**Kick-off: rack carrier for the health authority tender**

A regional health authority is tendering for its central stores, where staff still push loaded racks to the picking stations. We will offer a unit load AGV: a low driverless carrier that goes under a rack, raises it on a top plate that also turns, and drives off with it. With other customers we expect 200 a year.

- Payload is 600 kg, its centre of mass up to 1 m high and 50 mm from the middle.
- Racks are 1.2 m square, with a flat underside 330 mm high and 1,050 mm clear between the legs both ways. The vehicle must turn on the spot between them.
- Rack feet must clear the floor by 20 mm. Full lift and a quarter turn of the rack may take 5 s each.
- Empty vehicles return through hatches 700 mm wide.
- Travel: 1.4 m/s, 0.5 m/s², ramps of 1 in 40, 3 mm edges from standstill, 6 mm dips under any one wheel. The floor is dry, with dust and cardboard fluff.
- Six hours' work per charge. The existing chargers give 48 V through two contacts, 44 mm apart and 96 mm above the floor.
- Floor and racks carry code labels.
- ISO 3691-4 applies. The racking zone is fenced, and its door contacts are available as a safe radio signal.
- The authority's own mechanics do the upkeep with hand tools: battery out with the vehicle on its wheels, and a 200 kg workshop hoist. A vehicle that dies under a rack must be freed by hand.
- Factory cost: at most €11,000.

We have machining, sheet metal, welding, paint and assembly in house, and regular suppliers for castings, forgings, mouldings, extrusions, gears, printed parts and electronics.

---

**Six wheels that all stay on the floor**

I start with what the tyres must push. Vehicle and rack weigh about 760 kg. Acceleration takes 380 N, the 1 in 40 ramp 186 N and rolling drag, at an assumed 1.5%, 112 N. That is 678 N, or 34 N m on each of two driven wheels of 100 mm radius. At a friction of 0.5, the driven wheels must carry at least 1.36 kN.

Two driven wheels in the middle and a castor pair at each end let the vehicle turn on the spot. A rigid frame on these six fails at the foot of the ramp: with castors 300 mm fore and aft, the driven wheels hang 3.75 mm in the air. Springs on the driven wheels fail too. Preloaded to 1.36 kN, they would carry practically the whole empty vehicle, which I budget at 138 kg or 1.35 kN.

So I hinge the chassis. The rear half has the driven wheels and two castors; the front half has the other two and hangs on the rear by two 25 mm pins. The lift is pinned to the rear half 200 mm behind the axle and stands on two swing links 200 mm ahead of it, so the forces that drive and brake the payload don't pass the hinge. With the hinge 85 mm ahead of the axle, the driven wheels take 45% of the payload even with the castors trailing unfavourably: 2.6 kN, or 1.3 kN of grip from the payload alone. The hinge is only 55 mm high, so a push on the front castors takes only about half of its own size off the driven wheels' load.

On the ramp's crest the rear half tilts 7.5/300 and the front half 2.1/215, together 2.0°. The payload folds the hinge by an estimated 1.9°. Rubber buffers allow 4.4° nose down and 2.2° nose up.

The hinge does nothing for sideways dips. Each castor pair therefore sits on a rocker, a 20 mm steel beam on a lengthwise 12 mm pin. It swings 1.5° or more before a buffer stops it, which is over 14 mm across the 564 mm track. The castors are bought, sprung and rated at 250 kg. Each carries about 1.1 kN loaded.

Each driven wheel has a 750 W servo motor of 2.4 N m with a brake, and a 20:1 planetary reducer: 45 N m rated against 34. At 3,000 rpm that gives 1.57 m/s. The reducer's output bearing, rated at 6 kN radial, carries the wheel directly. The wheels are heavy on purpose: their iron cores fill the room round the reducer, and their discs and hub caps are steel. That is 6.5 kg more than thin cores with aluminium discs and caps, all of it on the driven tyres, which need it to push the empty vehicle over an edge.

**Sixty-five millimetres of lift in a 300 mm body**

The plate must pass under 330 mm, so I put its face at 300 and lift it by 65: 30 to reach the rack and 35 for its feet, as 30 would be too little at the foot of a ramp. Payload and lift frame weigh 6.3 kN. An eccentric shaft with 32.5 mm throw would be simple, but it needs 6.3 kN × 32.5 mm = 205 N m at mid-stroke. I use a pair of scissors with one 25 × 5 ball screw. If the load were on at the lowest link angle, 30°, the screw would pull 6.3/tan 30° = 11 kN, which takes about 10 N m. A 400 W motor through 12:1 lifts 9 kN rated. The nut travels 67 mm, or 13.3 turns of the screw at 250 rpm: 3.2 s plus ramps. Four 25 mm posts guide the plate, and a motor brake holds it.

The links are 12 mm S355. Shafts running through both scissors keep the pins from tilting in their bushes.

For turning, a four-point slewing ring with 126 outer teeth meshes with an 18-tooth pinion on a 50:1 right-angle reducer. A uniform 1.2 m square load of 600 kg has 144 kg m². Reaching 0.84 rad/s in 2 s takes 60 N m, and the drive gives 120 rated. A quarter turn then takes 3.9 s. Ring drag comes on top and has to be measured.

The top plate is 16 mm aluminium, routed, with eight pockets underneath that save 3 kg. A hole of 100 mm lets a camera read the rack's label; a second camera looks at the floor. Nothing electric turns with the plate, so no slip ring is needed.

**A shape that turns between the legs**

A plain rectangle of 894 × 634 mm sweeps 1,096 mm and hits the rack's legs. Swept cheeks and cut corners bring the circle to about 939 mm, bumpers included.

The cost aim settles how I make the body. Even €60,000 of press tools would put €300 on each vehicle in the first year, so covers are 1.5 mm steel, laser cut, bent and welded. The half frames are cut and welded as well: 8 mm S355 side plates, 4 mm S235 floors, and cross tubes. Welding pulls them about, so hinge and lug holes are reamed and reducer pilots finished afterwards. The lift base gets its beams first, then all its seats are milled in one set-up.

Other families follow the same quantities:
- Yoke, cross bar and clevises are milled aluminium; post feet, guide housings and motor bell are turned.
- Headed pins are turned and case hardened; through shafts are cut from hardened shafting.
- Wheel cores are sand-cast iron, turned all over. The moulded polyurethane tread is keyed by a groove and twelve blind holes.
- The pinion is hobbed and case hardened.
- Bumpers are moulded rubber, the covers' windows are routed polycarbonate, and the two light lenses are resin prints, which need no mould.

Against fluff I choose sealed bearings, wipers on the screw, an undertray, a guard band with a lip seal round the lift, and no fan.

**Power, leads and people**

A 48 V, 23 Ah lithium iron phosphate battery holds 1,104 Wh. At a mean 160 W it lasts 6.9 h. It feeds four servo drives through a fuse and two contactors. Charging contacts sit at the tail.

Leads cross the hinge in two ducts on the rear half, with a slack loop or bow ahead of them. The lift frame's cables hang free between two stays. The covers carry no leads: panels, lights and scanners stand on the chassis.

I know of no scanner this small that is certified for protecting people. I use the scanners to avoid collisions, and rely on the fence. An open door stops the vehicle; on the pendant it may then creep at 0.05 m/s, and the bumpers are the guard. A trip costs 1.0 mm in reaction and 0.6 mm in braking, of 5.5 mm left before the cover. A rack juts out (1,200 − 894)/2 = 153 mm past the bumpers, so the pendant has a three-position enabling switch. The safety controller reads it over the pendant's data lead, and lets the vehicle creep only while it is held in the middle.

**Building it and getting back in**

Both half frames are welded, fitted with their rockers and pinned together. The lift is built on the bench, lowered in and pinned. Drive units go in from outside, then wheels, power parts, battery and controls. Undertray, top plate and covers close it.

Each cover slides off after two screws, with the vehicle on its wheels. The battery slides out rearward once its plugs, its two screws and the tail scanner's mast are undone. A drive unit comes out sideways without touching the lift, but the wheel must come off, so the chassis has to be propped.

**What the tender will ask**

- Payload, 600 kg: met by drives and castors on paper. With a load 50 mm off centre both driven wheels stay down; one lifts only at 1,315 N × 564 mm / 5,886 N = 126 mm, standing still. The 1 m height under braking and in bends is to be tested. Wheel loads when braking at 1 m/s² down the ramp, and the strength of frames, rockers and lift, have to be worked out before release. At 1.4 m/s, a bend of 2.6 m radius (0.75 m/s²) uses up the 76 mm left. The safety controller therefore works out the sideways acceleration from both wheels' speeds, and stops the vehicle above 0.4 m/s², which takes 41 mm; the computer plans its bends below that.
- Under the rack: met, 300 mm high of 330. Turning between the legs: met, 939 mm of 1,050. Hatch: met, 634 mm of 700.
- Foot clearance: 35 mm less about 4 mm of estimated sag. At a ramp's foot the rack reaches 320 mm past the point where the trailing castors touch the floor and loses 320/40 = 8 mm, which leaves 35 − 4 − 8 = 23: met on paper, with 3 in hand for the sag; to be tested with an off-centre load. A stroke of 60 would leave 18.
- Lift and quarter turn: 3.2 s plus ramps, and 3.9 s; to be tested under load.
- Speed: met, 1.57 m/s against 1.4. Acceleration and ramp: met, 34 of 45 N m.
- Edges of 3 mm: loaded, the front castors need 0.46 × 2.2 = 1.0 kN, or about 50 N m at each driven wheel: above the 45 rated, within the 110 peak. Less what that push takes off them, the tyres grip about 1.4 kN. Empty, the castors need 0.23 kN, and drag on the other wheels makes it 0.245. With light wheels the tyres would grip 0.24, which is too little. The heavy ones add 6.5 × 9.81 × 0.5 = 32 N, which makes 0.27. That is only a tenth to spare on an assumed friction, so it isn't shown: friction has to be measured on the dusty floor, and below 0.45 the axle needs ballast.
- Dips of 6 mm: I estimate 11 mm under a driven wheel and 7 under a castor when loaded; to be tested.
- Dust: to be tested.
- Six hours: 6.9 h from a new, full battery, but the mean of 160 W is an estimate; to be tested. Six hours take 960 Wh, so below 87% of its capacity the battery must be replaced, or it must be larger from the start. Charger: the contacts fit, 44 mm apart and 96 high; whether its end voltage suits this 48 V battery is a question to the authority.
- Code labels: one camera each way, 48 mm from the floor and 79 from the rack, within their 40 to 150; reading the authority's labels at speed is to be tested.
- ISO 3691-4: to be assessed. The scanners are uncertified and don't see the flanks beside the wheels. The front one's head starts 207 mm up, so it looks over a person lying down. This vehicle belongs behind a fence. We still have to ask whether the picking stations and hatches lie within it; if people can get to the vehicle there, it needs certified scanners, set lower, and a body with room for them. So that nobody is shut in with it, our offer includes a lock for each door, and makes it a condition, which the authority has yet to answer. Its key sits in a switch in series with the door's contact. Whoever enters has to take the key to open the door, and keeps it; without it nothing runs except on the pendant.
- Battery change on its wheels: met.
- Hoist, 200 kg: met. The vehicle comes to about 160 kg, 16% over my budget. M10 threads in the side plates take eye bolts, with covers and top plate off.
- Freeing by hand: a key and a held button release the wheel brakes, or those of lift and turntable; a raised rack then sinks slowly. If the battery is flat, a 24 V pack on the pendant socket supplies the release. To be tested.
- Cost: not costed; the parts list has to be priced against €11,000 before we offer. Cut and welded frames and covers, printed lenses and the single lift screw serve it.

design.py (build123d, millimetres) builds the pieces and their assembly, and ends with product, the parts list, where each made piece names the folder of its shop programs. Its other words: bodies: what moves as one, the first standing still; joins: how the copies of a body hold; joints: a tree, each at 0 in the pose drawn; stops: copies that meet at the end of a range; loops: pins that close a linkage; couples: gears, screws, belts and cables; rolls: how it runs on the floor; cables: drawn only; order: each copy with the way it comes from, and how far; show: about six seconds of the product at work; along: threaded on before the wire is fixed; bends: pressed aside as the other moves; carries: the load of its use; yearly: how many are made in a year; spec: the ratings, loads, sizes and flows of such a product; drives: what moves each axis; tools: tool points with their payload. Part 1 of 5:

FILE: design.py
"""Unit load AGV, 600 kg: differential drive on a hinged chassis, scissor lift and turntable. The nose points to -x."""

from functools import cache
from math import acos, asin, atan2, cos, degrees, pi, radians, sin, sqrt, tan

from build123d import *


X, Y, Z = Vector(1, 0, 0), Vector(0, 1, 0), Vector(0, 0, 1)
SIDES = (-1, 1)  # left, right
UP = (Align.CENTER, Align.CENTER, Align.MIN)
DOWN = (Align.CENTER, Align.CENTER, Align.MAX)
PITCH = {3: 0.5, 4: 0.7, 5: 0.8, 6: 1, 8: 1.25, 10: 1.5}
CLEAR = {3: 3.4, 4: 4.5, 5: 5.5, 6: 6.6, 8: 9}
COUNTERBORE = {5: 9.5, 6: 11}
CLINCH = {3: (4.2, 6.3, 1.5), 4: (5.4, 7.9, 2), 5: (6.4, 8.7, 2), 6: (8.7, 11, 4)}  # self-clinching nuts: hole, body, height
LEAD_IN = 0.5


def polar(radius, count, start=0):
    return [(radius * cos(radians(start + 360 * k / count)), radius * sin(radians(start + 360 * k / count))) for k in range(count)]


def grid(length, width, x=0, y=0):
    return [(x + i * length / 2, y + j * width / 2) for i in SIDES for j in SIDES]


# Plan of the body: each end has a flat, two cheeks and two corner facets
NOSE, HALF_WIDTH, NOSE_HALF, CHEEK_END = 440, 310, 80, 220
FACET_ANGLES = (0, 13, 35, 90)
FACET_RADII = (30, 40, 45)
FLAT, CHEEK, CORNER, FLANK = range(4)
CHEEK_X = NOSE - (CHEEK_END - NOSE_HALF) * tan(radians(FACET_ANGLES[CHEEK]))
FLANK_X = CHEEK_X - (HALF_WIDTH - CHEEK_END) * tan(radians(FACET_ANGLES[CORNER]))
FACET_STARTS = ((-NOSE, 0), (-NOSE, NOSE_HALF), (-CHEEK_X, CHEEK_END), (-FLANK_X, HALF_WIDTH))
CHEEK_LENGTH = (CHEEK_END - NOSE_HALF) / cos(radians(FACET_ANGLES[CHEEK]))

# Covers
SKIN = 1.5
GROUND, FLOOR_TOP, STEP_TOP, DECK_TOP = 29, 50, 203, 256
WALL_FOOT = FLOOR_TOP + 0.5
SEAM, ARCH_R = 9, 106
RISER_X, RISER_HALF, RISER_ANGLE, RISER_R, RISER_LAP = 372, 82, 21, 20, 5
RISER_END = RISER_X - (HALF_WIDTH - RISER_HALF) * tan(radians(RISER_ANGLE))
STEP_END = RISER_END - SKIN
WELL_R, SEAL_BACK_R, SEAL_T = 227, 236, 1.5  # the decks' opening round the lift, and its seal
SEAL_RISE, SEAL_BEND, SEAL_SQUEEZE = 12, 8, 0.2  # the flat lip is 9 wider than the gap, lies bent up against the skirt, and rides over its button heads
FASCIA_TOP, FASCIA_END, FASCIA_R, FASCIA_GAP = 170, 79, 22, 1
POCKET_ALONG, POCKET_Z = 64, 128
COLLAR, TAIL_COLLAR, TAIL_POCKET_ALONG = (120, 60, 16), (100, 60, 16), 82  # rectangular tubes with a wall of 2
COLLAR_WALL, COLLAR_R = 2, 4
POCKET_LUG, POCKET_LUG_T = 14, 2  # a screw through each pocket's lug locks the cover to the chassis
PANEL_W, TAIL_PANEL_W, PANEL_OVER, PANEL_T, PANEL_FLANGE, PANEL_SCREW_IN, PANEL_SCREW_EDGE = 128, 100, 34, 3, 20, 13, 6  # the panels stand on the floors
START_AT, KEY_AT, RESET_AT, STOP_AT = (-38, 3), (-12, -11), (-1, 13), (28, 0)
PENDANT_AT, POWER_AT, RELEASE_AT = (-40, 0), (-4, 0), (32, 0)
BUTTON_FLAT, BUTTON_PLAY = 0.8, 0.2  # a flat keeps each button from turning
DISPLAY_AT, DISPLAY_BODY, DISPLAY_SCREWS = (-6, 0), (54, 32), 32
SIDE_WINDOW, SIDE_WINDOW_AT = (150, 70, 4), (-224, 117)
NOSE_WINDOW, NOSE_WINDOW_Z = (90, 25, 10), 96
WINDOW_T, WINDOW_LAP, BOND = 4, 5, 0.2
LIGHT_FROM, LIGHT_TO, LIGHT_Z, LIGHT_H, LENS_LAP, LENS_T, LED_T = 102, 60, 74, 13, 3, 2, 3
HOLDER_INSET, HOLDER_H, HOLDER_LEAD, HOLDER_HOLE = 8, 32, 45, 7  # the LED strips stay on the chassis
BAY_X, BAY_END, BAY_Z = 382, 80, 168  # the rear scanner's bay, low enough for its beam to meet a lying person
DOOR_W, DOOR_TOP = 54, 249  # both covers slide off past their scanners
STRAP, STRAP_AT = (24, 18), [(FLAT, 1, 0), *[(k, side, along) for side in SIDES for k, along in ((CHEEK, 64), (CORNER, 30))]]  # behind the fascia's seam
CHARGE_OPENING = (94, 34)
FOOT_T, FOOT_W, FOOT_DEPTH, FOOT_H, FOOT_NOTCH_AT, FOOT_NOTCH_DEPTH = 3, 40, 27, 22, 16, 8
KEEPER, KEEPER_PLAY = (5, 8, FOOT_T + 0.2, 14), 0.5  # a shoulder screw that a notched foot slides under: thread, shoulder, its length, head
SIDE_FEET, NOSE_FEET = (46, 205), 50  # along the flank and the flat
COVER_FEET = [(FLANK, side, along) for side in SIDES for along in SIDE_FEET] + [(FLAT, side, NOSE_FEET) for side in SIDES]

# Bumpers
BUMPER_PROUD, BUMPER_R, BUMPER_FOOT_R = 7, 4, 2.5
BUMPER_TOP = FLOOR_TOP - 0.5
BUMPER_BACK, BUMPER_LIP, BUMPER_ROOF, BUMPER_ROOF_R = 2.5, 3, 2, 2  # hollow: the back is bonded to the rim, and the lip hangs before the switch
BUMPER_SCREW_X, BUMPER_SCREW = 122, (4, 5, 7, 8)  # a sunk shoulder screw at each end: thread, shoulder, its length, head
RIBBON_T, RIBBON_H, RIBBON_END, RIBBON_Z, RIBBON_HOLE, RIBBON_LEAD, GROMMET_HOLE = 3, 10, 136, 38, (-170, 274), 7, 12

# Top plate
PLATE_TOP, PLATE_T, PLATE_L, PLATE_W = 300, 16, 832, 606
PLATE_Z = PLATE_TOP - PLATE_T
PLATE_END_R, PLATE_CORNER_R, PLATE_HOLE, PLATE_CHAMFER = 600, 120, 100, 1
RECESS, RECESS_X, RECESS_DEPTH = (78, 116, 3), -293, 3
PLATE_POCKET, PLATE_POCKET_DEPTH = (150, 104, 20), 9
PLATE_POCKETS = grid(600, 128) + grid(510, 392)  # in the underside, outside the skirt
PLATE_GROOVE, PLATE_GROOVE_DEPTH, PLATE_THREAD = (246, 270), 3, 11.5  # pilots on the slewing ring
PLATE_SINK, SCREW_CAP_T, SCREW_CAP_GRIP = 8.5, 2, 0.2  # the plate is screwed on from above, under flush caps of its own colour
SLEEVE_D, SLEEVE_L, SLEEVE_SEAT = 106, 31, 3  # lines the hole down to 2 above the lift plate: it shades the camera, keeps fingers out, and drains
FLAG_AT = (-80, 0)  # the home switch senses this screw's head

# Wheels; z runs outward from the reducer's flange
WHEEL_R, WHEEL_FACE_Y = 100, 294
CORE_R, CORE_INNER_R, CORE_BACK, WEB_T, WHEEL_PILOT = 92, 74, -36, 12, 31.5
CORE_THROAT_R, CORE_STEP = 49, -17  # the core fills the room round the reducer: its weight gives the empty vehicle grip
WHEEL_BOLTS, WHEEL_BOLT_SEAT = polar(25, 8), 6  # under the hub cap
KEY_GROOVE, KEY_GROOVE_DEPTH, KEY_HOLES, KEY_HOLE_D, KEY_HOLE_DEPTH, KEY_HOLE_Z = (-26, -12), 2, 12, 8, 4, 4  # they key the tread to the core
TREAD_EDGE_R, TREAD_SET_BACK, TREAD_CROWN, TREAD_MIDDLE = 3, 0.5, 0.5, (CORE_BACK + WEB_T) / 2
DISC_D, DISC_BORE, DISC_T, DISC_SCREWS, DISC_SINK = 192, 124, 4, polar(75, 6), 9
CAP_D, CAP_LIP_D, CAP_LIP_T, CAP_ROOM = 120, 132, 2, 66

# Half frames
FLOOR_T, FLOOR_INSET, RIM_T = 4, 3, 3
FLOOR_Z = FLOOR_TOP - FLOOR_T
TUBE_X, TUBE_W, TUBE_H, TUBE_WALL, TUBE_R = 200, 40, 30, 3, 5
TUBE_Z, TUBE_TOP, TUBE_BACK, TUBE_VENT = GROUND + TUBE_H / 2, GROUND + TUBE_H, TUBE_X + TUBE_W / 2, 6.6
# The rear half has the drive wheels and the lift's fixed pivot, so that driving and braking forces don't pass the hinge
REAR_Y, REAR_T, FRONT_T, SHIM_T = 246, 8, 8, 3  # inner face and thickness of the side plates; the shims are chosen to suit, and leave the drive side plates room to lean in under load
FRONT_Y = REAR_Y - SHIM_T - FRONT_T
SIDE_END, SIDE_TOP, SIDE_HEAD, TRAILING_TOP, TRAILING_END = 372, 210, 75, 200, 57
HOIST_AT = (340, 75)  # M10 for swivel eye bolts: to tow by with a cover off, and to hoist by with the top plate off too; neither needs power
# The hinge lies low, so that a push on the front castors hardly unloads the drive wheels, and ahead of the axle, so that these carry 44% of the weight
HINGE_X, HINGE_Z, HINGE_D, HINGE_BUSH, HINGE_EYE = -85, 55, 25, 28, 26
HINGE_RANGE = (-4.4, 2.2)  # nose down, nose up; the first leaves room for what castors and rockers give under the full load
HINGE_STOP_ARM, HINGE_STOP_D = 117, 20
HINGE_STOP = (HINGE_X, HINGE_Z + HINGE_STOP_ARM)
HINGE_STOP_HOLE = round(HINGE_STOP_D + 2 * HINGE_STOP_ARM * sin(radians(HINGE_RANGE[1] - HINGE_RANGE[0]) / 2), 1)
HINGE_STOP_HOLE_X = round(HINGE_X - HINGE_STOP_ARM * sin(radians(sum(HINGE_RANGE) / 2)), 1)
HINGE_NOTCH = (HINGE_X - HINGE_EYE - 5, REAR_Y + REAR_T + 3)  # in the front floor, for the drive side plates
# Each drive unit is flanged on from outside, and its motor passes the pilot's bore: it comes out sideways with the lift in place
REDUCER_PILOT, REDUCER_BOLTS, REDUCER_FLANGE, REDUCER_FLANGE_T, REDUCER_D = 110, polar(63, 6), 142, 12, 90
SERVO_DRIVE, SERVO_DRIVE_AT, SERVO_DRIVE_SCREWS = (118, 76, 33), (134, 113), 53
SIDE_CUTOUT, REAMER_WAY = (72, 56, 12), 20  # the lugs are reamed through the side plates
CASTOR_X, CASTOR_H, CASTOR_R, CASTOR_TRAIL, CASTOR_PLATE, CASTOR_PLATE_T = 300, 92, 32.5, 20, (88, 88, 9), 5
CASTOR_BOLTS, CASTOR_WELL, CASTOR_SHIM = grid(70, 70), 124, 1  # each shim is chosen from 0 to 2, so that the empty vehicle stands level
CASTOR_ARM, CASTOR_SWING = 44, (-2, 6)  # sprung: 1.5 mm down and 4.5 up from the empty vehicle's stand
# Each pair of castors is carried by a rocker on a lengthwise pin, so that the body rolls with the drive wheels and both keep their load
ROCKER_W, ROCKER_T, ROCKER_R, ROCKER_GAP, ROCKER_TRAVEL = 48, 20, 10, 3, 5  # it swings in a slot of the floor, under the lift motor or the battery
ROCKER_X, ROCKER_Z, ROCKER_HUB_L, ROCKER_HUB_W = 292, FLOOR_Z - ROCKER_T / 2, 104, 30  # the hub reaches from the cross tube to the rib
ROCKER_PIN_D, ROCKER_FLOAT = 12, 0.5
ROCKER_BUSH, ROCKER_BUSH_L, ROCKER_FLANGE, ROCKER_FLANGE_T = 14, 12, 20, 1  # ISO 3547 flanged bush
PILLOW_L, PILLOW_T, PILLOW_BOSS, PILLOW_EAR, PILLOW_SCREW_Y = 70, 12, 32, 12.5, 28  # the pin's blocks, under the floor
PILLOW_TENON, PILLOW_PLAY = 3.5, 0.3  # a tenon in the floor's slot locates each block, and takes its side loads
PILLOW_X = ROCKER_HUB_L / 2 + ROCKER_FLANGE_T + ROCKER_FLOAT + PILLOW_T / 2
CASTOR_SEAT_T, CASTOR_SEAT_R, CASTOR_SEAT_LEG, CASTOR_SEAT_LAP = 10, 33, 60, 14  # a bent seat at each end of a rocker
CASTOR_SEAT_TOP, CASTOR_SEAT_REACH = CASTOR_H + CASTOR_SHIM + CASTOR_SEAT_T, CASTOR_PLATE[1] / 2 + CASTOR_SEAT_R
ROCKER_BUFFER_D, ROCKER_BUFFER_FACE, ROCKER_BUFFER_H, ROCKER_BUFFER_HOLE = 22, 18, 5, 8
BRACKET_T, BRACKET_R, BRACKET_SPAN, BRACKET_W, BRACKET_HOLES = 5, 13, 142, 126, grid(80, 108)  # a bracket bridges each castor, and its buffer ends the rocker's swing
BRACKET_TOP = CASTOR_SEAT_TOP + ROCKER_TRAVEL + ROCKER_BUFFER_H + BRACKET_T
RIB_L, RIB_H, RIB_T = 500, 20, 10  # flat bar under the brackets' outer legs; it carries the rocker's outer block
FRONT_CASTOR_Y, REAR_CASTOR_Y = FRONT_Y - BRACKET_W / 2, REAR_Y - BRACKET_W / 2
ROCKER_SWINGS = [round(degrees(asin(ROCKER_TRAVEL / (y + ROCKER_BUFFER_FACE / 2))), 1) for y in (FRONT_CASTOR_Y, REAR_CASTOR_Y)]
LUG_T, LUG_Y, LUG_Z, LUG_R, LUG_FOOT, SWING_LINK, SWING_T = 8, 77, 85, 16, 30, 50, 10
DUCT_L, DUCT_W, DUCT_H, DUCT_Y, DUCT_SCREWS, DUCT_THREAD = 150, 58, 18, 254, (-50, 50), 8
TIE_HOLE, TIE_X, TIE_Z = 5, 64, 12

# Scissor lift
STROKE, OVERRUN, LINK_L, LINK_LOW, LINK_T, LINK_EYE, LINK_WAIST = 65, 3, 172, 30, 12, 16, 24
PIN_D, PIN_BUSH, CENTRE_D, CENTRE_BUSH, PIN_PLAY, FORK_GAP = 16, 18, 20, 23, 0.04, 13
FORK_GRIP = FORK_GAP + 2 * LUG_T
INNER_Y = 45
OUTER_Y = INNER_Y + FORK_GRIP - LINK_T
BASE_Z, BASE_T, BASE_L, BASE_W, BASE_WAIST, BASE_ARM, BASE_NOTCH = 38, 12, 280, 364, 168, 62, (126, 64)
SEAT_DEPTH, SEAT_SHOULDER, SEAT_W, SEAT_D, SEAT_FRONT, SEAT_R = 2, 55, 111, 58, -107, 12  # milled after welding; the left rail lies against the shoulder
BASE_FACE, BASE_TOP = BASE_Z + BASE_T, BASE_Z + BASE_T - SEAT_DEPTH
CLAMP_HOLES = grid(180, 208)  # they hold the base on the mill
BEAM_END, BEAM_TOP, BEAM_DIP, BEAM_HEAD, BEAM_HEAD_X, EAR_LAP = 136, 93, 73, 157, -174, 28
UNDERTRAY_GAP, UNDERTRAY_LIP, UNDERTRAY_SCREWS = 3, 14, grid(256, 194)  # it hangs under the base, and closes the belly to the cross tubes and side plates
UNDERTRAY_WINDOW, UNDERTRAY_HOLE, UNDERTRAY_NOTCH = (232, 120, 10), 54, (56, 5)  # the base closes window and holes; the notches clear the hinge pins
RAIL_L, RAIL_X, RAIL_PITCH, RAIL_SEAT, CARRIAGE_H = 160, 45, 60, 9, 30  # size 20 profile rail
CARRIAGE_HOLES = grid(36, 32)
RAIL_HOLES = [RAIL_X + k * RAIL_PITCH for k in (-1, 0, 1)]
PIVOT_X, BAR_PIVOT, SLIDER_PIVOT = -70, 25, 22
SCREW_Z = BASE_TOP + CARRIAGE_H + BAR_PIVOT
LINK_SPAN, LINK_RISE = LINK_L * cos(radians(LINK_LOW)), LINK_L * sin(radians(LINK_LOW))
SLIDER_X, UPPER_Z = PIVOT_X + LINK_SPAN, SCREW_Z + LINK_RISE
LIFT_Z = UPPER_Z + SLIDER_PIVOT + CARRIAGE_H
CLEVIS_L, CLEVIS_W, CLEVIS_OVER, CLEVIS_UNDER, CLEVIS_SEAT, CLEVIS_DOWELS, DOWEL_SLOT = 50, 44, 17, 18, 15, [(-15, 0), (15, 0)], 2
BLOCK_OVER, BAR_SEAT, BAR_HALF = 28, 35, 69  # the cross bar's and the yoke's top above the screw
SET_SCREW_OFFSET, SET_SCREW_L = 14, 16
FOOT_PIN_L, FOOT_PIN_NECK, FOOT_PIN_NECK_W = 42, 14, 7
SCREW_LEAD, SCREW_END, NUT_D, NUT_CIRCLE = 5, 125, 40, 51  # ball screw 25 x 5, DIN 69051 nut
NUT_SCREWS = polar(NUT_CIRCLE / 2, 4, 45)
YOKE_BACK, YOKE_FRONT, YOKE_FOOT, YOKE_LEDGE, YOKE_CHAMFER = -95, -44, 54, (69, 76, 12), 10
YOKE_BOLTS, YOKE_DOWELS, DOWEL_SEAT = grid(30, 84, PIVOT_X), [(PIVOT_X, side * 20) for side in SIDES], 8
BEARING_D, BEARING_BORE, BEARING_W, BEARING_X, YOKE_THROAT = 47, 20, 14, -60, 38  # 7204
RING_D, RING_T, RING_BORE, RING_GAP, BEARING_SHIM = 64, 5, 40, 0.3, 0.5  # the shim is chosen to preload the bearings
BELL_L, BELL_D, BELL_BORE, BELL_FLANGE, BELL_FLANGE_T, BELL_END_T = 65, 70, 62, 96, 10, 8
BELL_BOLTS, BELL_PORTS, BELL_PORT_D = grid(72, 41), (15, 47), 8
BUFFER_Y, BUFFER_L = 28, 26
BLOCK_THREAD, BUFFER_THREAD, YOKE_THREAD = 12, 10, 18
GEARHEAD_PILOT, GEARHEAD_SCREWS, GEARHEAD_SHAFT = 40, polar(26, 4, 45), 14  # size 60 planetary reducer
LIFT_REDUCER_L, LIFT_RATIO, TURN_REDUCER_DROP = 74, 12, 86
POSTS, POST_D, POST_L, POST_SEAT = grid(220, 300), 25, 195, 40
GUIDE_D, GUIDE_L, GUIDE_FLANGE, GUIDE_FLANGE_T, GUIDE_PILOT = 36, 110, 56, 8, 34
GUIDE_SCREWS, GUIDE_BUSH_L, GUIDE_BUSH_STEP = polar(23, 4, 45), 25, 53
POST_FOOT_PILOT, POST_FOOT_UNDER, POST_PLAY, POST_THREAD, PAD_BORE, PAD_D, PAD_T = 20, 4, 0.04, 14, 25.5, 38, 5
POST_FOOT_H = LIFT_Z - OVERRUN - GUIDE_L - PAD_T - BASE_TOP
SWITCH_SCREWS, SWITCH_H, SWITCH_SLOT, SWITCH_THREAD, SWITCH_TRIP = (-9, 9), 22, 3, 10, 1.5  # the limit switches trip so far beyond the stroke, and are set in their slots
CAMERA_SCREWS, CAMERA_H, CAMERA_HOLE = grid(32, 32), 26, 36
CAMERA_POCKET, CAMERA_POCKET_X, CAMERA_POCKET_DEPTH = (116, 44, 7), 16, 10  # under the lift plate, for the upward camera and its plug
PANE_D, PANE_T, PANE_PLAY = 30, 4, 0.1  # clear and coated; it lies on the camera's face, so that the ring light's reflection misses the lens, and stands 1 proud
STAY_W, STAY_T, STAY_Y, STAY_FOOT, STAY_SHELF, STAY_SCREW_Y, STAY_SCREWS, STAY_NOTCH = 24, 2, -90, 28, 39, -108, (-6, 6), (5, 3)
UPPER_STAY, LOWER_STAY = (52, 148), (-122, 183)  # x, and the shelf's outer face; the lift frame's cables hang free between them


def bar_x(lift):
    """Where the cross bar stands at a height of the lift."""
    return PIVOT_X + sqrt(LINK_L**2 - (LINK_RISE + lift) ** 2)


TOP_STOP = sqrt(LINK_L**2 - (YOKE_FRONT + BUFFER_L + CLEVIS_L / 2 - PIVOT_X) ** 2) - LINK_RISE  # 3 beyond the stroke
BAR_TRAVEL = [SLIDER_X - bar_x(lift) for lift in (-OVERRUN, TOP_STOP)]
LIMIT_X = [round(bar_x(STROKE + SWITCH_TRIP) - CLEVIS_L / 2, 1), round(bar_x(-SWITCH_TRIP) + CLEVIS_L / 2, 1)]  # they sense the cross bar's end across a gap of 2

# Lift frame and turntable
LIFT_R, LIFT_T, LIFT_RECESS, LIFT_RECESS_DEPTH = 215, 15, 224, 2
LIFT_TOP = LIFT_Z + LIFT_T
LIFT_WINDOWS, LIFT_WINDOW_D = [(0, -165), (0, 165), (-165, 0)], 66
LIFT_LEAD_HOLE = (0, -94)  # with a grommet, for the home switch's lead
SKIRT_R, SKIRT_T, SKIRT_Z, SKIRT_H, SKIRT_SCREWS, SKIRT_GAP = LIFT_R + 0.15, 1, 186, 95, 8, 1  # at full lift it still reaches 5 into the well
SKIRT_HOLE, SKIRT_THREAD = 5, 9
MODULE, RING_TEETH, PINION_TEETH, BACKLASH = 2.5, 126, 18, 0.2
PINION_X = MODULE * (RING_TEETH + PINION_TEETH) / 2
RING_FACE, RING_RACE, RING_INNER_D = 24, 262, 216
INNER_BOLTS, OUTER_BOLTS, BOLT_SINK = polar(119, 12, 15), polar(144, 8, 22.5), 7  # both circles are screwed from above
PINION_HUB, PINION_HUB_L, PINION_FACE, PINION_SINK, PINION_SINK_D = 26, 13, 22, 5, 20
KEY_W, KEYWAY_TO, SHAFT_COLLAR = 5, 9.3, 5  # DIN 6885 for a 14 shaft
HOME_SCREWS, HOME_SINK = [(FLAG_AT[0], k) for k in SWITCH_SCREWS], 4  # the flag passes over the sunk heads

# Scanners, battery and controls
SCANNER_X, SCANNER_BASE, SCANNER_SUNK = 403, 50, 27
SCANNER_Z, TAIL_SCANNER_Z = STEP_TOP - SCANNER_SUNK, BAY_Z - SCANNER_SUNK
MAST_T, MAST_W, MAST_FOOT_W, MAST_FOOT_H, MAST_FACE, MAST_DEPTH = 3, 72, 100, 20, 411, 31
MAST_HOLE_X, MAST_SCREW_Y, SCANNER_SCREW_Y, FRONT_SCREW_Y, ACCESS_D = 392, 44, 15, 22.5, 8
BACK_X, BACK_DEPTH, BACK_PLAY = 375, 25, 1  # the plate behind each scanner closes the cover's door
BATTERY, BATTERY_X, BATTERY_FEET, BATTERY_TOES = (146, 200, 185), 297, 88, 45  # it slides in from the tail: toes under two keepers, then two screws
BATTERY_SCREWS = [(BATTERY_X + BATTERY[0] / 2 + 10, side * BATTERY_FEET) for side in SIDES]
CONTACTORS, EAR_SPAN = [(TUBE_X, 126), (TUBE_X, 190)], 52
FUSE_AT, PRECHARGE_AT, CHOPPER_AT, CHOPPER_SPAN, RELAY_AT = (238, 268), (170, 268), (245, -268), 108, (-300, 114)
TRAY, TRAY_X, TRAY_T, TRAY_POST = (126, 430, 10), -289, 3, 30
TRAY_TOP = BRACKET_TOP + TRAY_POST + TRAY_T
TRAY_POSTS = grid(80, 2 * FRONT_CASTOR_Y - 108, -CASTOR_X)
COMPUTER, COMPUTER_SCREWS = (110, 150, 44), grid(80, 164)
SAFETY, SAFETY_AT, SAFETY_SCREWS = (96, 70, 36), (-288, 176), grid(108, 50)
BOARD, BOARD_AT, BOARD_SCREWS, BOARD_HOLE, BOARD_POST, BOARD_T = (100, 100, 3), (-284, -156), grid(90, 90), 3.2, 10, 1.6
BOARD_PLUGS = {"inlet": (36, -24), "computer": (36, 0), "safety": (36, 24), "display": (12, 40), "sounder": (-12, 40), "right light": (-40, 24), "release": (-40, 8), "start": (-40, -8), "left light": (-40, -24)}
SOUNDER_AT, IMU_AT, SOUND_HOLES = (-246, -72), (-246, 72), [(0, 0), *polar(10, 6)]
ANTENNA_AT, ANTENNA_SCREWS = (-224, 272), (-22, 22)


def at(point, axis=Z, across=None):
    """The place whose z runs along axis."""
    return Plane(tuple(point), x_dir=across, z_dir=axis).location


def standing(y, thickness, x=0, z=0):
    """The place of a plate that is drawn in x and z, with its middle at y."""
    return at((x, y + thickness / 2, z), -Y, X)


def facet(k, side, along, z, out=0):
    """The plane of a facet of the front end, seen from outside: z points out and y up."""
    a = radians(FACET_ANGLES[k])
    way, normal = Vector(sin(a), side * cos(a), 0), Vector(-cos(a), side * sin(a), 0)
    start = Vector(FACET_STARTS[k][0], side * FACET_STARTS[k][1], z)
    return Plane(start + way * along + normal * out, x_dir=Z.cross(normal), z_dir=normal)


def plan(inset, end):
    """The front end's outline, set in by inset, from the right flank at x = -end to the left one: (x, y, radius)."""
    half = []
    for k, radius in enumerate(FACET_RADII):
        a, b = radians(FACET_ANGLES[k]), radians(FACET_ANGLES[k + 1])
        shift = inset / cos((b - a) / 2)
        half.append((FACET_STARTS[k + 1][0] + shift * cos((a + b) / 2), FACET_STARTS[k + 1][1] - shift * sin((a + b) / 2), radius - inset))
    half.append((-end, HALF_WIDTH - inset, 0))
    return half[::-1] + [(x, -y, r) for x, y, r in half]


def riser_line(inset=0):
    a = radians(RISER_ANGLE)
    half = [(-RISER_X + inset, RISER_HALF - inset * tan(a / 2), RISER_R - inset), (-RISER_END + inset / cos(a), HALF_WIDTH, 0)]
    return half[::-1] + [(x, -y, r) for x, y, r in half]


def rounded(corners):
    """A face through corners (x, y) or (x, y, radius)."""
    with BuildSketch() as face:
        Polygon(*[corner[:2] for corner in corners], align=None)
        for x, y, *radius in corners:
            if any(radius):
                fillet(face.vertices().sort_by_distance((x, y, 0))[0], radius[0])
    return face.sketch


def section(corners):
    """A half section (radius, z) to revolve about z."""
    return Plane.XZ * rounded(corners)


def strip(line, thickness):
    """The edge-on face of a bent strip that lies to the left of a line of (x, y, bend radius)."""
    ways = [(Vector(*b[:2]) - Vector(*a[:2])).normalized() for a, b in zip(line, line[1:])]
    back = []
    for (x, y, radius), a, b in zip(line, [ways[0], *ways], [*ways, ways[-1]]):
        spot = Vector(x, y) + Z.cross(a + b) * (thickness / (1 + a.dot(b)))
        back.append((spot.X, spot.Y, radius and radius + (-thickness if a.cross(b).Z > 0 else thickness)))
    return rounded([*line, *back[::-1]])


def tapped(d, depth):
    """A blind tapped hole, down from z = 0, with its drill's run-out."""
    core, drilled = (d - PITCH[d]) / 2, depth + 1.5 * PITCH[d]
    with BuildPart() as hole:
        revolve(section([(0, 0), (d / 2, 0), (d / 2, -depth), (core, -depth), (core, -drilled), (0, -drilled - core * tan(radians(20)))]), Axis.Z)
    return hole.part


def drilled(d, depth):
    """A blind hole, down from z = 0, with the point of a 118 degree drill."""
    with BuildPart() as hole:
        revolve(section([(0, 0), (d / 2, 0), (d / 2, -depth), (0, -depth - d / 2 / tan(radians(118 / 2)))]), Axis.Z)
    return hole.part


def bore(d, length):
    """A bore up from z = 0, with a lead-in at each mouth."""
    r = d / 2
    with BuildPart() as hole:
        revolve(section([(0, 0), (r + LEAD_IN, 0), (r, LEAD_IN), (r, length - LEAD_IN), (r + LEAD_IN, length), (0, length)]), Axis.Z)
    return hole.part


def reamed(d, depth):
    """A blind reamed hole, down from z = 0, with a lead-in and its drill's run-out."""
    r, core = d / 2, d / 2 - 0.1
    with BuildPart() as hole:
        revolve(section([(0, 0), (r + LEAD_IN, 0), (r, -LEAD_IN), (r, -depth), (core, -depth), (core, -depth - 1), (0, -depth - 1 - core * tan(radians(20)))]), Axis.Z)
    return hole.part


def gear_face(teeth):
    """Involute teeth of 20 degrees, the first on +x."""
    pitch_r = MODULE * teeth / 2
    base, root, tip = pitch_r * cos(radians(20)), pitch_r - 1.25 * MODULE, pitch_r + MODULE
    involute = lambda r: tan(acos(min(base / r, 1))) - acos(min(base / r, 1))
    half = lambda r: (pi * MODULE / 2 - BACKLASH / 2) / (2 * pitch_r) + involute(pitch_r) - involute(r)
    spot = lambda r, a: (r * cos(a), r * sin(a))
    low = max(base, root)
    radii = (low, (2 * low + tip) / 3, tip)
    with BuildSketch() as face:
        with BuildLine():
            for k in range(teeth):
                a, step = 2 * pi * k / teeth, 2 * pi / teeth
                for way in SIDES:
                    ThreePointArc(*[spot(r, a + way * half(r)) for r in radii])
                    if low > root:
                        Line(spot(root, a + way * half(low)), spot(low, a + way * half(low)))
                ThreePointArc(spot(tip, a - half(tip)), spot(tip, a), spot(tip, a + half(tip)))
                ThreePointArc(spot(root, a + half(low)), spot(root, a + step / 2), spot(root, a + step - half(low)))
        make_face()
    return face.sketch


TURNED = Rot(0, 0, 180)  # what is drawn for the front end, at the rear


# Covers, bumpers and top plate
WALL_LINE = plan(0, SEAM / 2)
RIM_LINE = plan(FLOOR_INSET, ARCH_R)
HOLDER_LINE = plan(HOLDER_INSET, SEAM)
FOOT_LINE = [(0, FOOT_H, 0), (0, 0, 2 * FOOT_T), (FOOT_DEPTH, 0, 0)]
POCKET, TAIL_POCKET = [(length - 2 * COLLAR_WALL, height - 2 * COLLAR_WALL, COLLAR_R - COLLAR_WALL) for length, height, depth in (COLLAR, TAIL_COLLAR)]
PANEL_FOOT = FLOOR_TOP - POCKET_Z
PANEL_LINE, PANEL_PLANE = [(0, PANEL_OVER, 0), (0, PANEL_FOOT, 2 * PANEL_T), (PANEL_FLANGE, PANEL_FOOT, 0)], Plane((0, 0, 0), x_dir=-Z, z_dir=X)
REACH = 12  # how far a cut runs to each side of a facet


def opening(plane, length, height, radius):
    with BuildPart() as cut:
        with BuildSketch(plane):
            RectangleRounded(length, height, radius)
        extrude(amount=REACH, both=True)
    return cut.part


def fascia_room(gap):
    top, end = FASCIA_TOP + gap, FASCIA_END + gap
    with BuildPart() as room:
        with Locations((-NOSE, 0, 0)):
            Box(2 * (NOSE - CHEEK_X + REACH), 2 * CHEEK_END + REACH, top, align=UP)
        for side in SIDES:
            add(opening(facet(CORNER, side, end / 2 - FASCIA_R, top / 2), end + 2 * FASCIA_R, top, FASCIA_R + gap))
    return room.part


def light_room(side, grow):
    height = LIGHT_H + 2 * grow
    with BuildPart() as room:
        for k, start, end in ((CHEEK, LIGHT_FROM - grow, CHEEK_LENGTH + REACH), (CORNER, -REACH, LIGHT_TO + grow)):
            with BuildSketch(facet(k, side, (start + end) / 2, LIGHT_Z)):
                SlotOverall(end - start, height)
            extrude(amount=REACH, both=True)
    return room.part


def wall_band():
    with BuildPart() as wall:
        extrude(Plane.XY.offset(WALL_FOOT) * strip(WALL_LINE, SKIN), DECK_TOP - SKIN - WALL_FOOT, dir=Z)
        with BuildSketch(Plane.XZ):
            with Locations((0, WHEEL_R)):
                Circle(ARCH_R)
            Rectangle(2 * ARCH_R, 2 * WHEEL_R)
        extrude(amount=HALF_WIDTH + 1, both=True, mode=Mode.SUBTRACT)
    return wall.part


def make_front_wall():
    with BuildPart() as wall:
        add(wall_band())
        with Locations((-STEP_END, 0, STEP_TOP - SKIN)):
            Box(NOSE, 3 * HALF_WIDTH, DECK_TOP, align=(Align.MAX, Align.CENTER, Align.MIN), mode=Mode.SUBTRACT)
        add(fascia_room(FASCIA_GAP), mode=Mode.SUBTRACT)
        for side in SIDES:
            add(opening(facet(FLANK, side, FLANK_X + SIDE_WINDOW_AT[0], SIDE_WINDOW_AT[1]), *SIDE_WINDOW), mode=Mode.SUBTRACT)
    return wall.part


BAY_ROOT, BAY_TIP = Vector(-BAY_X, DOOR_W / 2), facet(CORNER, 1, BAY_END, 0, -SKIN).origin


def bay(lap):
    """The rear scanner's bay in plan, with lap more behind its risers."""
    out = facet(CORNER, 1, 0, 0).z_dir
    half = [BAY_ROOT + X * lap, BAY_TIP - out * lap, BAY_TIP + out * REACH, Vector(-NOSE - REACH, HALF_WIDTH)]
    return rounded([(p.X, p.Y) for p in half] + [(p.X, -p.Y) for p in half[::-1]])


def scanner_slot():
    """Open to the rear, so that the cover slides past the scanner."""
    return Pos(SCANNER_BASE / 2 - SCANNER_X, 0) * RectangleRounded(2 * SCANNER_BASE + 2, SCANNER_BASE + 2, 7, mode=Mode.PRIVATE)


def make_rear_wall():
    with BuildPart() as wall:
        add(wall_band())
        extrude(Plane.XY.offset(BAY_Z - SKIN) * bay(RISER_LAP), DECK_TOP, dir=Z, mode=Mode.SUBTRACT)
        add(opening(facet(FLAT, 1, 0, NOSE_WINDOW_Z), *CHARGE_OPENING, 4), mode=Mode.SUBTRACT)
        for side in SIDES:
            add(opening(facet(CHEEK, side, TAIL_POCKET_ALONG, POCKET_Z), *TAIL_POCKET), mode=Mode.SUBTRACT)
    return wall.part


def make_fascia():
    with BuildPart() as fascia:
        extrude(Plane.XY.offset(WALL_FOOT) * strip(WALL_LINE, SKIN), FASCIA_TOP - WALL_FOOT, dir=Z)
        add(fascia_room(0), mode=Mode.INTERSECT)
        add(opening(facet(FLAT, 1, 0, NOSE_WINDOW_Z), *NOSE_WINDOW), mode=Mode.SUBTRACT)
        for side in SIDES:
            add(opening(facet(CHEEK, side, POCKET_ALONG, POCKET_Z), *POCKET), mode=Mode.SUBTRACT)
            add(light_room(side, 0), mode=Mode.SUBTRACT)
    return fascia.part


def make_step():
    with BuildPart() as step:
        with BuildSketch():
            add(rounded(plan(0, STEP_END)))
            add(rounded(riser_line(RISER_LAP)), mode=Mode.SUBTRACT)
            add(scanner_slot(), mode=Mode.SUBTRACT)
            with Locations((-BACK_X - SKIN - BACK_PLAY, 0)):
                Rectangle(2 * REACH, DOOR_W, align=(Align.MIN, Align.CENTER), mode=Mode.SUBTRACT)  # passes the plate behind the scanner
        extrude(amount=SKIN)
    return step.part


def make_riser():
    with BuildPart() as riser:
        extrude(strip(riser_line(), SKIN), DECK_TOP - SKIN - STEP_TOP, dir=Z)
        with Locations((-RISER_X, 0, 0)):
            Box(2 * REACH, DOOR_W, DOOR_TOP - STEP_TOP, align=UP, mode=Mode.SUBTRACT)
    return riser.part


def make_tail_step():
    with BuildPart() as step:
        with BuildSketch():
            add(rounded(WALL_LINE))
            add(bay(RISER_LAP), mode=Mode.INTERSECT)
            add(scanner_slot(), mode=Mode.SUBTRACT)
        extrude(amount=SKIN)
    return step.part


def make_tail_riser():
    with BuildPart() as riser:
        Box((BAY_TIP - BAY_ROOT).length, DECK_TOP - SKIN - BAY_Z, SKIN, align=UP)
    return riser.part


def deck(face):
    with BuildPart() as sheet:
        with BuildSketch():
            add(face)
            Circle(WELL_R, mode=Mode.SUBTRACT)
        extrude(amount=SKIN)
    return sheet.part


def make_front_deck():
    return deck(rounded([(-SEAM / 2, HALF_WIDTH), *riser_line(), (-SEAM / 2, -HALF_WIDTH)]))


def make_rear_deck():
    return deck(rounded(WALL_LINE) - bay(0))


def make_well_seal():
    lip = SKIRT_R + SKIRT_T - SEAL_SQUEEZE
    with BuildPart() as seal:
        revolve(Plane.XZ * strip([(lip, SEAL_RISE, 0), (lip, 0, SEAL_BEND), (SEAL_BACK_R, 0, 0)], SEAL_T), Axis.Z)
        split(bisect_by=Plane.YZ.offset(-SEAM / 2), keep=Keep.BOTTOM)
    return seal.part


def make_fascia_strap():
    with BuildPart() as strap:
        Box(*STRAP, SKIN, align=UP)
    return strap.part


def make_cover_foot():
    with BuildPart() as foot:
        extrude(strip(FOOT_LINE, FOOT_T), FOOT_W / 2, both=True)
        with BuildSketch(Plane.XZ):
            with Locations(*[(FOOT_NOTCH_AT, end * FOOT_W / 2) for end in SIDES]):
                SlotCenterToCenter(2 * FOOT_NOTCH_DEPTH, KEEPER[1] + KEEPER_PLAY, rotation=90)
        extrude(amount=FOOT_T, both=True, mode=Mode.SUBTRACT)
    return foot.part


def collar(size, pocket):
    with BuildPart() as tube:
        with BuildSketch():
            RectangleRounded(*size[:2], COLLAR_R)
            RectangleRounded(*pocket, mode=Mode.SUBTRACT)
        extrude(amount=size[2])
    return tube.part


def make_pocket_collar():
    return collar(COLLAR, POCKET)


def make_tail_collar():
    return collar(TAIL_COLLAR, TAIL_POCKET)


def make_pocket_lug():
    with BuildPart() as lug:
        with BuildSketch():
            RectangleRounded(POCKET_LUG, POCKET_LUG, POCKET[2])
            Circle(CLEAR[5] / 2, mode=Mode.SUBTRACT)
        extrude(amount=POCKET_LUG_T)
    return lug.part


def lug_spot(pocket, side):
    """In a pocket's lower corner, toward the vehicle's middle."""
    return side * (pocket[0] - POCKET_LUG) / 2, (POCKET_LUG - pocket[1]) / 2


def flange_holes(width):
    return [(end * (width / 2 - PANEL_SCREW_EDGE), PANEL_FOOT, -PANEL_SCREW_IN) for end in SIDES]


def button_panel(width, lug_at, holes, display=False):
    with BuildPart() as panel:
        extrude(PANEL_PLANE * strip(PANEL_LINE, PANEL_T), width / 2, both=True)
        with BuildSketch():
            for (x, y), d in holes:
                with Locations((x, y)):
                    Circle((d + BUTTON_PLAY) / 2)
                with Locations((x, y + (d + BUTTON_PLAY) / 2 - BUTTON_FLAT)):
                    Rectangle(d / 2, BUTTON_FLAT + BUTTON_PLAY, align=(Align.CENTER, Align.MIN), mode=Mode.SUBTRACT)
            with Locations(lug_at):
                Circle(CLINCH[4][0] / 2)
            if display:
                with Locations(DISPLAY_AT):
                    RectangleRounded(DISPLAY_BODY[0] + 0.6, DISPLAY_BODY[1] + 0.6, 1)
                    with GridLocations(2 * DISPLAY_SCREWS, 0, 2, 1):
                        Circle(CLEAR[3] / 2)
        extrude(amount=-PANEL_T, mode=Mode.SUBTRACT)
        with Locations(*[at(spot, Y) for spot in flange_holes(width)]):
            Hole(CLEAR[4] / 2, PANEL_T)
    return panel.part


def make_left_panel():
    return button_panel(PANEL_W, lug_spot(POCKET, -1), [(START_AT, 22), (KEY_AT, 22), (RESET_AT, 16), (STOP_AT, 16)])


def make_right_panel():
    return button_panel(PANEL_W, lug_spot(POCKET, 1), [(PENDANT_AT, 16), (POWER_AT, 22), (RELEASE_AT, 22)])


def make_tail_panel():
    return button_panel(TAIL_PANEL_W, lug_spot(TAIL_POCKET, -1), [((0, 0), 16)])


def make_display_panel():
    return button_panel(TAIL_PANEL_W, lug_spot(TAIL_POCKET, 1), [], display=True)


def window(length, height, radius):
    """A pane that lies flush in the skin, bonded by the flange behind it."""
    with BuildPart() as pane:
        with BuildSketch():
            RectangleRounded(length - 2 * BOND, height - 2 * BOND, radius - BOND)
        extrude(amount=-SKIN)
        with BuildSketch(Plane.XY.offset(-SKIN)):
            RectangleRounded(length + 2 * WINDOW_LAP, height + 2 * WINDOW_LAP, radius + WINDOW_LAP)
        extrude(amount=SKIN - WINDOW_T)
    return pane.part


def make_side_window():
    return window(*SIDE_WINDOW)


def make_nose_window():
    return window(*NOSE_WINDOW)


def light_layer(inset, thickness, grow):
    with BuildPart() as layer:
        extrude(strip(plan(inset, SEAM), thickness), FASCIA_TOP, dir=Z)
        add(light_room(-1, grow), mode=Mode.INTERSECT)
    return layer.part


def make_light_lens():
    with BuildPart() as lens:
        add(light_layer(0, SKIN, -2 * BOND))
        add(light_layer(SKIN, LENS_T, LENS_LAP))
    return lens.part


def make_light_holder():
    """It has a hole for the lead either way up, and so serves both sides."""
    with BuildPart() as holder:
        extrude(strip(HOLDER_LINE, SKIN), HOLDER_H / 2, both=True)
        with BuildPart(mode=Mode.INTERSECT):
            for k, start, end in ((CHEEK, LIGHT_FROM, CHEEK_LENGTH + REACH), (CORNER, -REACH, LIGHT_TO)):
                with Locations(facet(k, -1, (start + end) / 2, 0).location):
                    Box(end - start, HOLDER_H, 3 * REACH)
        with Locations(*[facet(CORNER, -1, HOLDER_LEAD, side * (LIGHT_Z - FLOOR_TOP - HOLDER_H / 2)).location for side in SIDES]):
            Hole(HOLDER_HOLE / 2, REACH)
    return holder.part


BUMPER_SCREWS = [at((-BUMPER_SCREW_X, side * (HALF_WIDTH - FLOOR_INSET), RIBBON_Z), Y * side) for side in SIDES]  # on the rim's face
RIBBON_INSET = FLOOR_INSET - BUMPER_BACK - RIBBON_T


def make_rim():
    with BuildPart() as rim:
        extrude(Plane.XY.offset(GROUND) * strip(RIM_LINE, RIM_T), FLOOR_Z - GROUND, dir=Z)
        with Locations(at((RIBBON_HOLE[0], 0, RIBBON_Z), Y)):
            Hole(RIBBON_LEAD / 2)
        with Locations(*BUMPER_SCREWS):
            Hole(BUMPER_SCREW[0] / 2, RIM_T)
    return rim.part


def make_ribbon_switch():
    with BuildPart() as ribbon:
        extrude(Plane.XY.offset(RIBBON_Z) * strip(plan(RIBBON_INSET, RIBBON_END), RIBBON_T), RIBBON_H / 2, both=True)
    return ribbon.part


def bumper_sinks():
    """The holes for the screws at the bumper's ends."""
    thread, shoulder, grip, head = BUMPER_SCREW
    return [place * turned([(0, 0), (shoulder / 2, 0), (shoulder / 2, grip), (head / 2 + 0.5, grip), (head / 2 + 0.5, grip + 5 * REACH), (0, grip + 5 * REACH)]) for place in BUMPER_SCREWS]


def make_bumper():
    hollow_inset = BUMPER_LIP - BUMPER_PROUD
    with BuildPart() as hollow:
        extrude(strip(plan(hollow_inset, RIBBON_END - 2), FLOOR_INSET - BUMPER_BACK - hollow_inset), BUMPER_TOP - BUMPER_ROOF, dir=Z)
        fillet([e for e in hollow.edges().group_by(Axis.Z)[-1] if e.center().X < -RIBBON_END], BUMPER_ROOF_R)
    with BuildPart() as bumper:
        extrude(Plane.XY.offset(GROUND) * rounded(plan(-BUMPER_PROUD, ARCH_R)), BUMPER_TOP - GROUND, dir=Z)
        for level, radius in ((-1, BUMPER_R), (0, BUMPER_FOOT_R)):
            fillet([e for e in bumper.edges().group_by(Axis.Z)[level] if e.center().X < -ARCH_R - 1], radius)
        extrude(rounded(RIM_LINE), FASCIA_TOP, dir=Z, mode=Mode.SUBTRACT)
        add([hollow.part, *bumper_sinks()], mode=Mode.SUBTRACT)
        with Locations((RIBBON_HOLE[0], HALF_WIDTH - FLOOR_INSET, 0)):
            Box(RIBBON_LEAD, 2 * BUMPER_BACK + 1, RIBBON_Z + RIBBON_LEAD / 2, align=UP, mode=Mode.SUBTRACT)  # for the switch's lead
    return bumper.part


def plate_outline():
    with BuildSketch() as outline:
        Rectangle(PLATE_L + 2, PLATE_W)
        for end in SIDES:
            with Locations((end * (PLATE_END_R - PLATE_L / 2), 0)):
                Circle(PLATE_END_R, mode=Mode.INTERSECT)
        fillet([v for v in outline.vertices() if abs(v.Y) > PLATE_W / 4], PLATE_CORNER_R)
    return outline.sketch

def make_top_plate():
    with BuildPart() as plate:
        extrude(plate_outline(), PLATE_T, dir=Z)
        Hole(PLATE_HOLE / 2)
        chamfer(plate.edges().group_by(Axis.Z)[-1], PLATE_CHAMFER)
        with BuildSketch(Plane.XY.offset(PLATE_T)):
            with Locations((RECESS_X, 0)):
                RectangleRounded(*RECESS)
        extrude(amount=-RECESS_DEPTH, mode=Mode.SUBTRACT)
        with BuildSketch():
            with Locations(*PLATE_POCKETS):
                RectangleRounded(*PLATE_POCKET)
        extrude(amount=PLATE_POCKET_DEPTH, mode=Mode.SUBTRACT)
        with BuildSketch():
            Circle(PLATE_GROOVE[1] / 2)
            Circle(PLATE_GROOVE[0] / 2, mode=Mode.SUBTRACT)
        extrude(amount=PLATE_GROOVE_DEPTH, mode=Mode.SUBTRACT)
        Cylinder(SLEEVE_D / 2 + BOND, SLEEVE_SEAT, align=UP, mode=Mode.SUBTRACT)
        with Locations(*[(x, y, PLATE_T) for x, y in OUTER_BOLTS]):
            CounterBoreHole(CLEAR[6] / 2, COUNTERBORE[6] / 2, PLATE_SINK)
        with Locations(at((*FLAG_AT, 0), -Z)):
            add(tapped(6, PLATE_THREAD), mode=Mode.SUBTRACT)
    return plate.part


def make_camera_sleeve():
    return ring(PLATE_HOLE, SLEEVE_D, SLEEVE_L)


# Wheels
CORE_RECESS_Z = WEB_T - CAP_LIP_T
CORE_BORE = [(CORE_INNER_R + 1, CORE_BACK), (CORE_INNER_R, CORE_BACK + 1), (CORE_INNER_R, CORE_STEP), (CORE_THROAT_R, CORE_STEP), (CORE_THROAT_R, 0), (WHEEL_PILOT / 2 + LEAD_IN, 0), (WHEEL_PILOT / 2, LEAD_IN)]
CORE_GROOVE = [(CORE_R, KEY_GROOVE[1]), (CORE_R - KEY_GROOVE_DEPTH, KEY_GROOVE[1]), (CORE_R - KEY_GROOVE_DEPTH, KEY_GROOVE[0]), (CORE_R, KEY_GROOVE[0])]
CORE_SECTION = [*CORE_BORE, (WHEEL_PILOT / 2, CORE_RECESS_Z), (CAP_LIP_D / 2, CORE_RECESS_Z), (CAP_LIP_D / 2, WEB_T), (CORE_R, WEB_T), *CORE_GROOVE, (CORE_R, CORE_BACK)]
CORE_KEYS = [at((x, y, KEY_HOLE_Z), (x, y, 0)) for x, y in polar(CORE_R, KEY_HOLES, 180 / KEY_HOLES)]
CAP_TOP, CAP_LIP_R = CAP_LIP_T + DISC_T, CAP_LIP_D / 2 - 0.1
CAP_SECTION = [(0, CAP_TOP), (CAP_D / 2 - 1, CAP_TOP), (CAP_D / 2, CAP_TOP - 1), (CAP_D / 2, CAP_LIP_T), (CAP_LIP_R, CAP_LIP_T), (CAP_LIP_R, LEAD_IN), (CAP_LIP_R - LEAD_IN, 0),
               (CAP_ROOM / 2, 0), (CAP_ROOM / 2, CAP_LIP_T + 1), (0, CAP_LIP_T + 1)]


def make_wheel_core():
    with BuildPart() as core:
        revolve(section(CORE_SECTION), Axis.Z)
        with Locations(*[(x, y, CORE_RECESS_Z) for x, y in WHEEL_BOLTS]):
            CounterBoreHole(CLEAR[6] / 2, COUNTERBORE[6] / 2, CORE_RECESS_Z - WHEEL_BOLT_SEAT)
        with Locations(*[(x, y, WEB_T) for x, y in DISC_SCREWS]):
            add(tapped(4, 10), mode=Mode.SUBTRACT)
        with Locations(*CORE_KEYS):
            add(drilled(KEY_HOLE_D, KEY_HOLE_DEPTH), mode=Mode.SUBTRACT)
    return core.part


def make_tread():
    back, front = CORE_BACK + TREAD_SET_BACK, WEB_T - TREAD_SET_BACK
    with BuildPart() as tread:
        revolve(section([(CORE_R, back), (WHEEL_R - TREAD_CROWN, back, TREAD_EDGE_R), (WHEEL_R, TREAD_MIDDLE), (WHEEL_R - TREAD_CROWN, front, TREAD_EDGE_R), (CORE_R, front), *CORE_GROOVE]), Axis.Z)
        with Locations(*CORE_KEYS):
            add(drilled(KEY_HOLE_D, KEY_HOLE_DEPTH))
    return tread.part


def make_wheel_disc():
    with BuildPart() as disc:
        Cylinder(DISC_D / 2, DISC_T, align=UP)
        Hole(DISC_BORE / 2)
        with Locations(*[(x, y, DISC_T) for x, y in DISC_SCREWS]):
            CounterSinkHole(CLEAR[4] / 2, DISC_SINK / 2, counter_sink_angle=90)
    return disc.part


def make_hub_cap():
    with BuildPart() as cap:
        revolve(section(CAP_SECTION), Axis.Z)
    return cap.part


# Half frames
def foot_place(k, side, along):
    plane = facet(k, side, along, FLOOR_TOP, -SKIN)
    return at(plane.origin, Z.cross(plane.z_dir), -plane.z_dir)


def half_turn(spots):
    return [(-x, -y) for x, y in spots]


def ears(centre, along_y=True, span=EAR_SPAN):
    return [(centre[0] + k * span / 2 * (not along_y), centre[1] + k * span / 2 * along_y) for k in SIDES]


def pocket_place(side, along):
    """The middle of a pocket's back."""
    return facet(CHEEK, side, along, POCKET_Z, -SKIN - COLLAR[2]).location


def panel_screws(along, width):
    return [tuple((pocket_place(side, along) * Pos(*spot)).position)[:2] for side in SIDES for spot in flange_holes(width)]


MAST_SCREWS = [(-MAST_HOLE_X, side * MAST_SCREW_Y) for side in SIDES]
SCANNER_SCREWS = [(-MAST_HOLE_X, side * SCANNER_SCREW_Y) for side in SIDES]
COVER_KEEPERS = [tuple(facet(FLANK, side, SIDE_FEET[1] + FOOT_W / 2 - FOOT_NOTCH_DEPTH + KEEPER_PLAY, 0, -SKIN - FOOT_NOTCH_AT).origin)[:2] for side in SIDES]
BATTERY_KEEPERS = [(TUBE_X, side * BATTERY_TOES) for side in SIDES]
ANTENNA_HOLES = [(ANTENNA_AT[0] + x, side * ANTENNA_AT[1]) for side in SIDES for x in ANTENNA_SCREWS]
FRONT_UNIT_SCREWS = ANTENNA_HOLES + ears(SOUNDER_AT) + ears(IMU_AT)
REAR_UNIT_SCREWS = ears(FUSE_AT, False) + ears(PRECHARGE_AT, False) + ears(CHOPPER_AT, False, CHOPPER_SPAN)
CONTACTOR_SCREWS = [spot for unit in CONTACTORS for spot in ears(unit)]
FRONT_PANEL_SCREWS, TAIL_PANEL_SCREWS = panel_screws(POCKET_ALONG, PANEL_W), panel_screws(TAIL_POCKET_ALONG, TAIL_PANEL_W)
PILLOW_SCREWS = grid(2 * PILLOW_X, 2 * PILLOW_SCREW_Y, -ROCKER_X)
FRONT_FLOOR_TAPS = {4: FRONT_UNIT_SCREWS + FRONT_PANEL_SCREWS + PILLOW_SCREWS, 5: COVER_KEEPERS}
REAR_FLOOR_TAPS = {4: half_turn(REAR_UNIT_SCREWS) + TAIL_PANEL_SCREWS + PILLOW_SCREWS, 5: COVER_KEEPERS}
FRONT_FLOOR_NUTS, REAR_FLOOR_NUTS = {5: MAST_SCREWS}, {5: MAST_SCREWS, 6: half_turn(BATTERY_SCREWS)}
TUBE_TAPS = {d: [(x - TUBE_X, -TUBE_H / 2, y) for x, y in spots] for d, spots in ((4, CONTACTOR_SCREWS), (5, BATTERY_KEEPERS))}
DRIVE_HOLES = [(SERVO_DRIVE_AT[0] + k * SERVO_DRIVE_SCREWS, SERVO_DRIVE_AT[1]) for k in SIDES]
BRACKET_LINE = [(BRACKET_SPAN / 2, FLOOR_TOP, 0), (BRACKET_SPAN / 2, BRACKET_TOP, BRACKET_R), (-BRACKET_SPAN / 2, BRACKET_TOP, BRACKET_R), (-BRACKET_SPAN / 2, FLOOR_TOP, 0)]
CASTOR_SEAT_LINE = [(CASTOR_PLATE[1] / 2, CASTOR_SEAT_TOP, 0), (-CASTOR_SEAT_REACH, CASTOR_SEAT_TOP, CASTOR_SEAT_R), (-CASTOR_SEAT_REACH, FLOOR_Z - CASTOR_SEAT_LAP, 0)]
HUB_SLOT = (2 * (PILLOW_X + PILLOW_PLAY) + PILLOW_T, ROCKER_HUB_W + 2 * ROCKER_GAP)
BACK_DROP = MAST_T + SKIN
DUCT_LINE = [(-DUCT_W / 2, DUCT_H, 0), (-DUCT_W / 2, 0, 2 * SKIN), (DUCT_W / 2, 0, 2 * SKIN), (DUCT_W / 2, DUCT_H, 0)]
DUCT_HOLE_Y = REAR_Y + REAR_T / 2


def floor(edge, castor_y, taps, nuts, more=()):
    """edge: along the right side plate, from the cross tube to the wheel."""
    notch = [(x, -y) for x, y in edge[::-1]] + edge
    holes = [([(-CASTOR_X, side * castor_y) for side in SIDES], CASTOR_WELL), ([RIBBON_HOLE], GROMMET_HOLE), *[(spots, d) for d, spots in taps.items()],
             *[(spots, CLINCH[d][0]) for d, spots in nuts.items()], *more]
    with BuildPart() as plate:
        with BuildSketch():
            add(rounded(RIM_LINE + notch))
            with Locations((-CASTOR_X, 0)):
                Rectangle(CASTOR_SEAT_LEG + 2 * ROCKER_GAP, 2 * castor_y, mode=Mode.SUBTRACT)
            with Locations((-ROCKER_X, 0)):
                Rectangle(*HUB_SLOT, mode=Mode.SUBTRACT)
            for spots, d in holes:
                with Locations(*spots):
                    Circle(d / 2, mode=Mode.SUBTRACT)
        extrude(amount=FLOOR_T)
    return plate.part


def make_front_floor():
    edge = [(-TUBE_BACK, FRONT_Y + FRONT_T), (HINGE_NOTCH[0], FRONT_Y + FRONT_T), HINGE_NOTCH, (-ARCH_R, HINGE_NOTCH[1])]
    return floor(edge, FRONT_CASTOR_Y, FRONT_FLOOR_TAPS, FRONT_FLOOR_NUTS, [([(SOUNDER_AT[0] + x, SOUNDER_AT[1] + y) for x, y in SOUND_HOLES], 5)])


def make_rear_floor():
    return floor([(x, REAR_Y + REAR_T) for x in (-TUBE_BACK, -ARCH_R)], REAR_CASTOR_Y, REAR_FLOOR_TAPS, REAR_FLOOR_NUTS)


def make_floor_rib():
    with BuildPart() as rib:
        Box(RIB_T, RIB_H, RIB_L)
    return rib.part


def cross_tube(half_length, taps):
    with BuildPart() as tube:
        with BuildSketch():
            RectangleRounded(TUBE_W, TUBE_H, TUBE_R)
            RectangleRounded(TUBE_W - 2 * TUBE_WALL, TUBE_H - 2 * TUBE_WALL, TUBE_R - TUBE_WALL, mode=Mode.SUBTRACT)
        extrude(amount=half_length, both=True)
        for d, spots in taps.items():
            with Locations(*[at(spot, Y) for spot in spots]):
                Hole(d / 2, TUBE_WALL)
    return tube.part


def make_front_tube():
    return cross_tube(FRONT_Y, {})


def make_rear_tube():
    return cross_tube(REAR_Y, TUBE_TAPS)


def side_plate_tail():
    """The part of a side plate's outline that reaches over the cross tube to the castor."""
    return [(205, 140, 20), (235, BRACKET_TOP, 20), (SIDE_END, BRACKET_TOP, 4), (SIDE_END, FLOOR_TOP, 0), (TUBE_BACK, FLOOR_TOP, 0), (TUBE_BACK, GROUND, 0)]
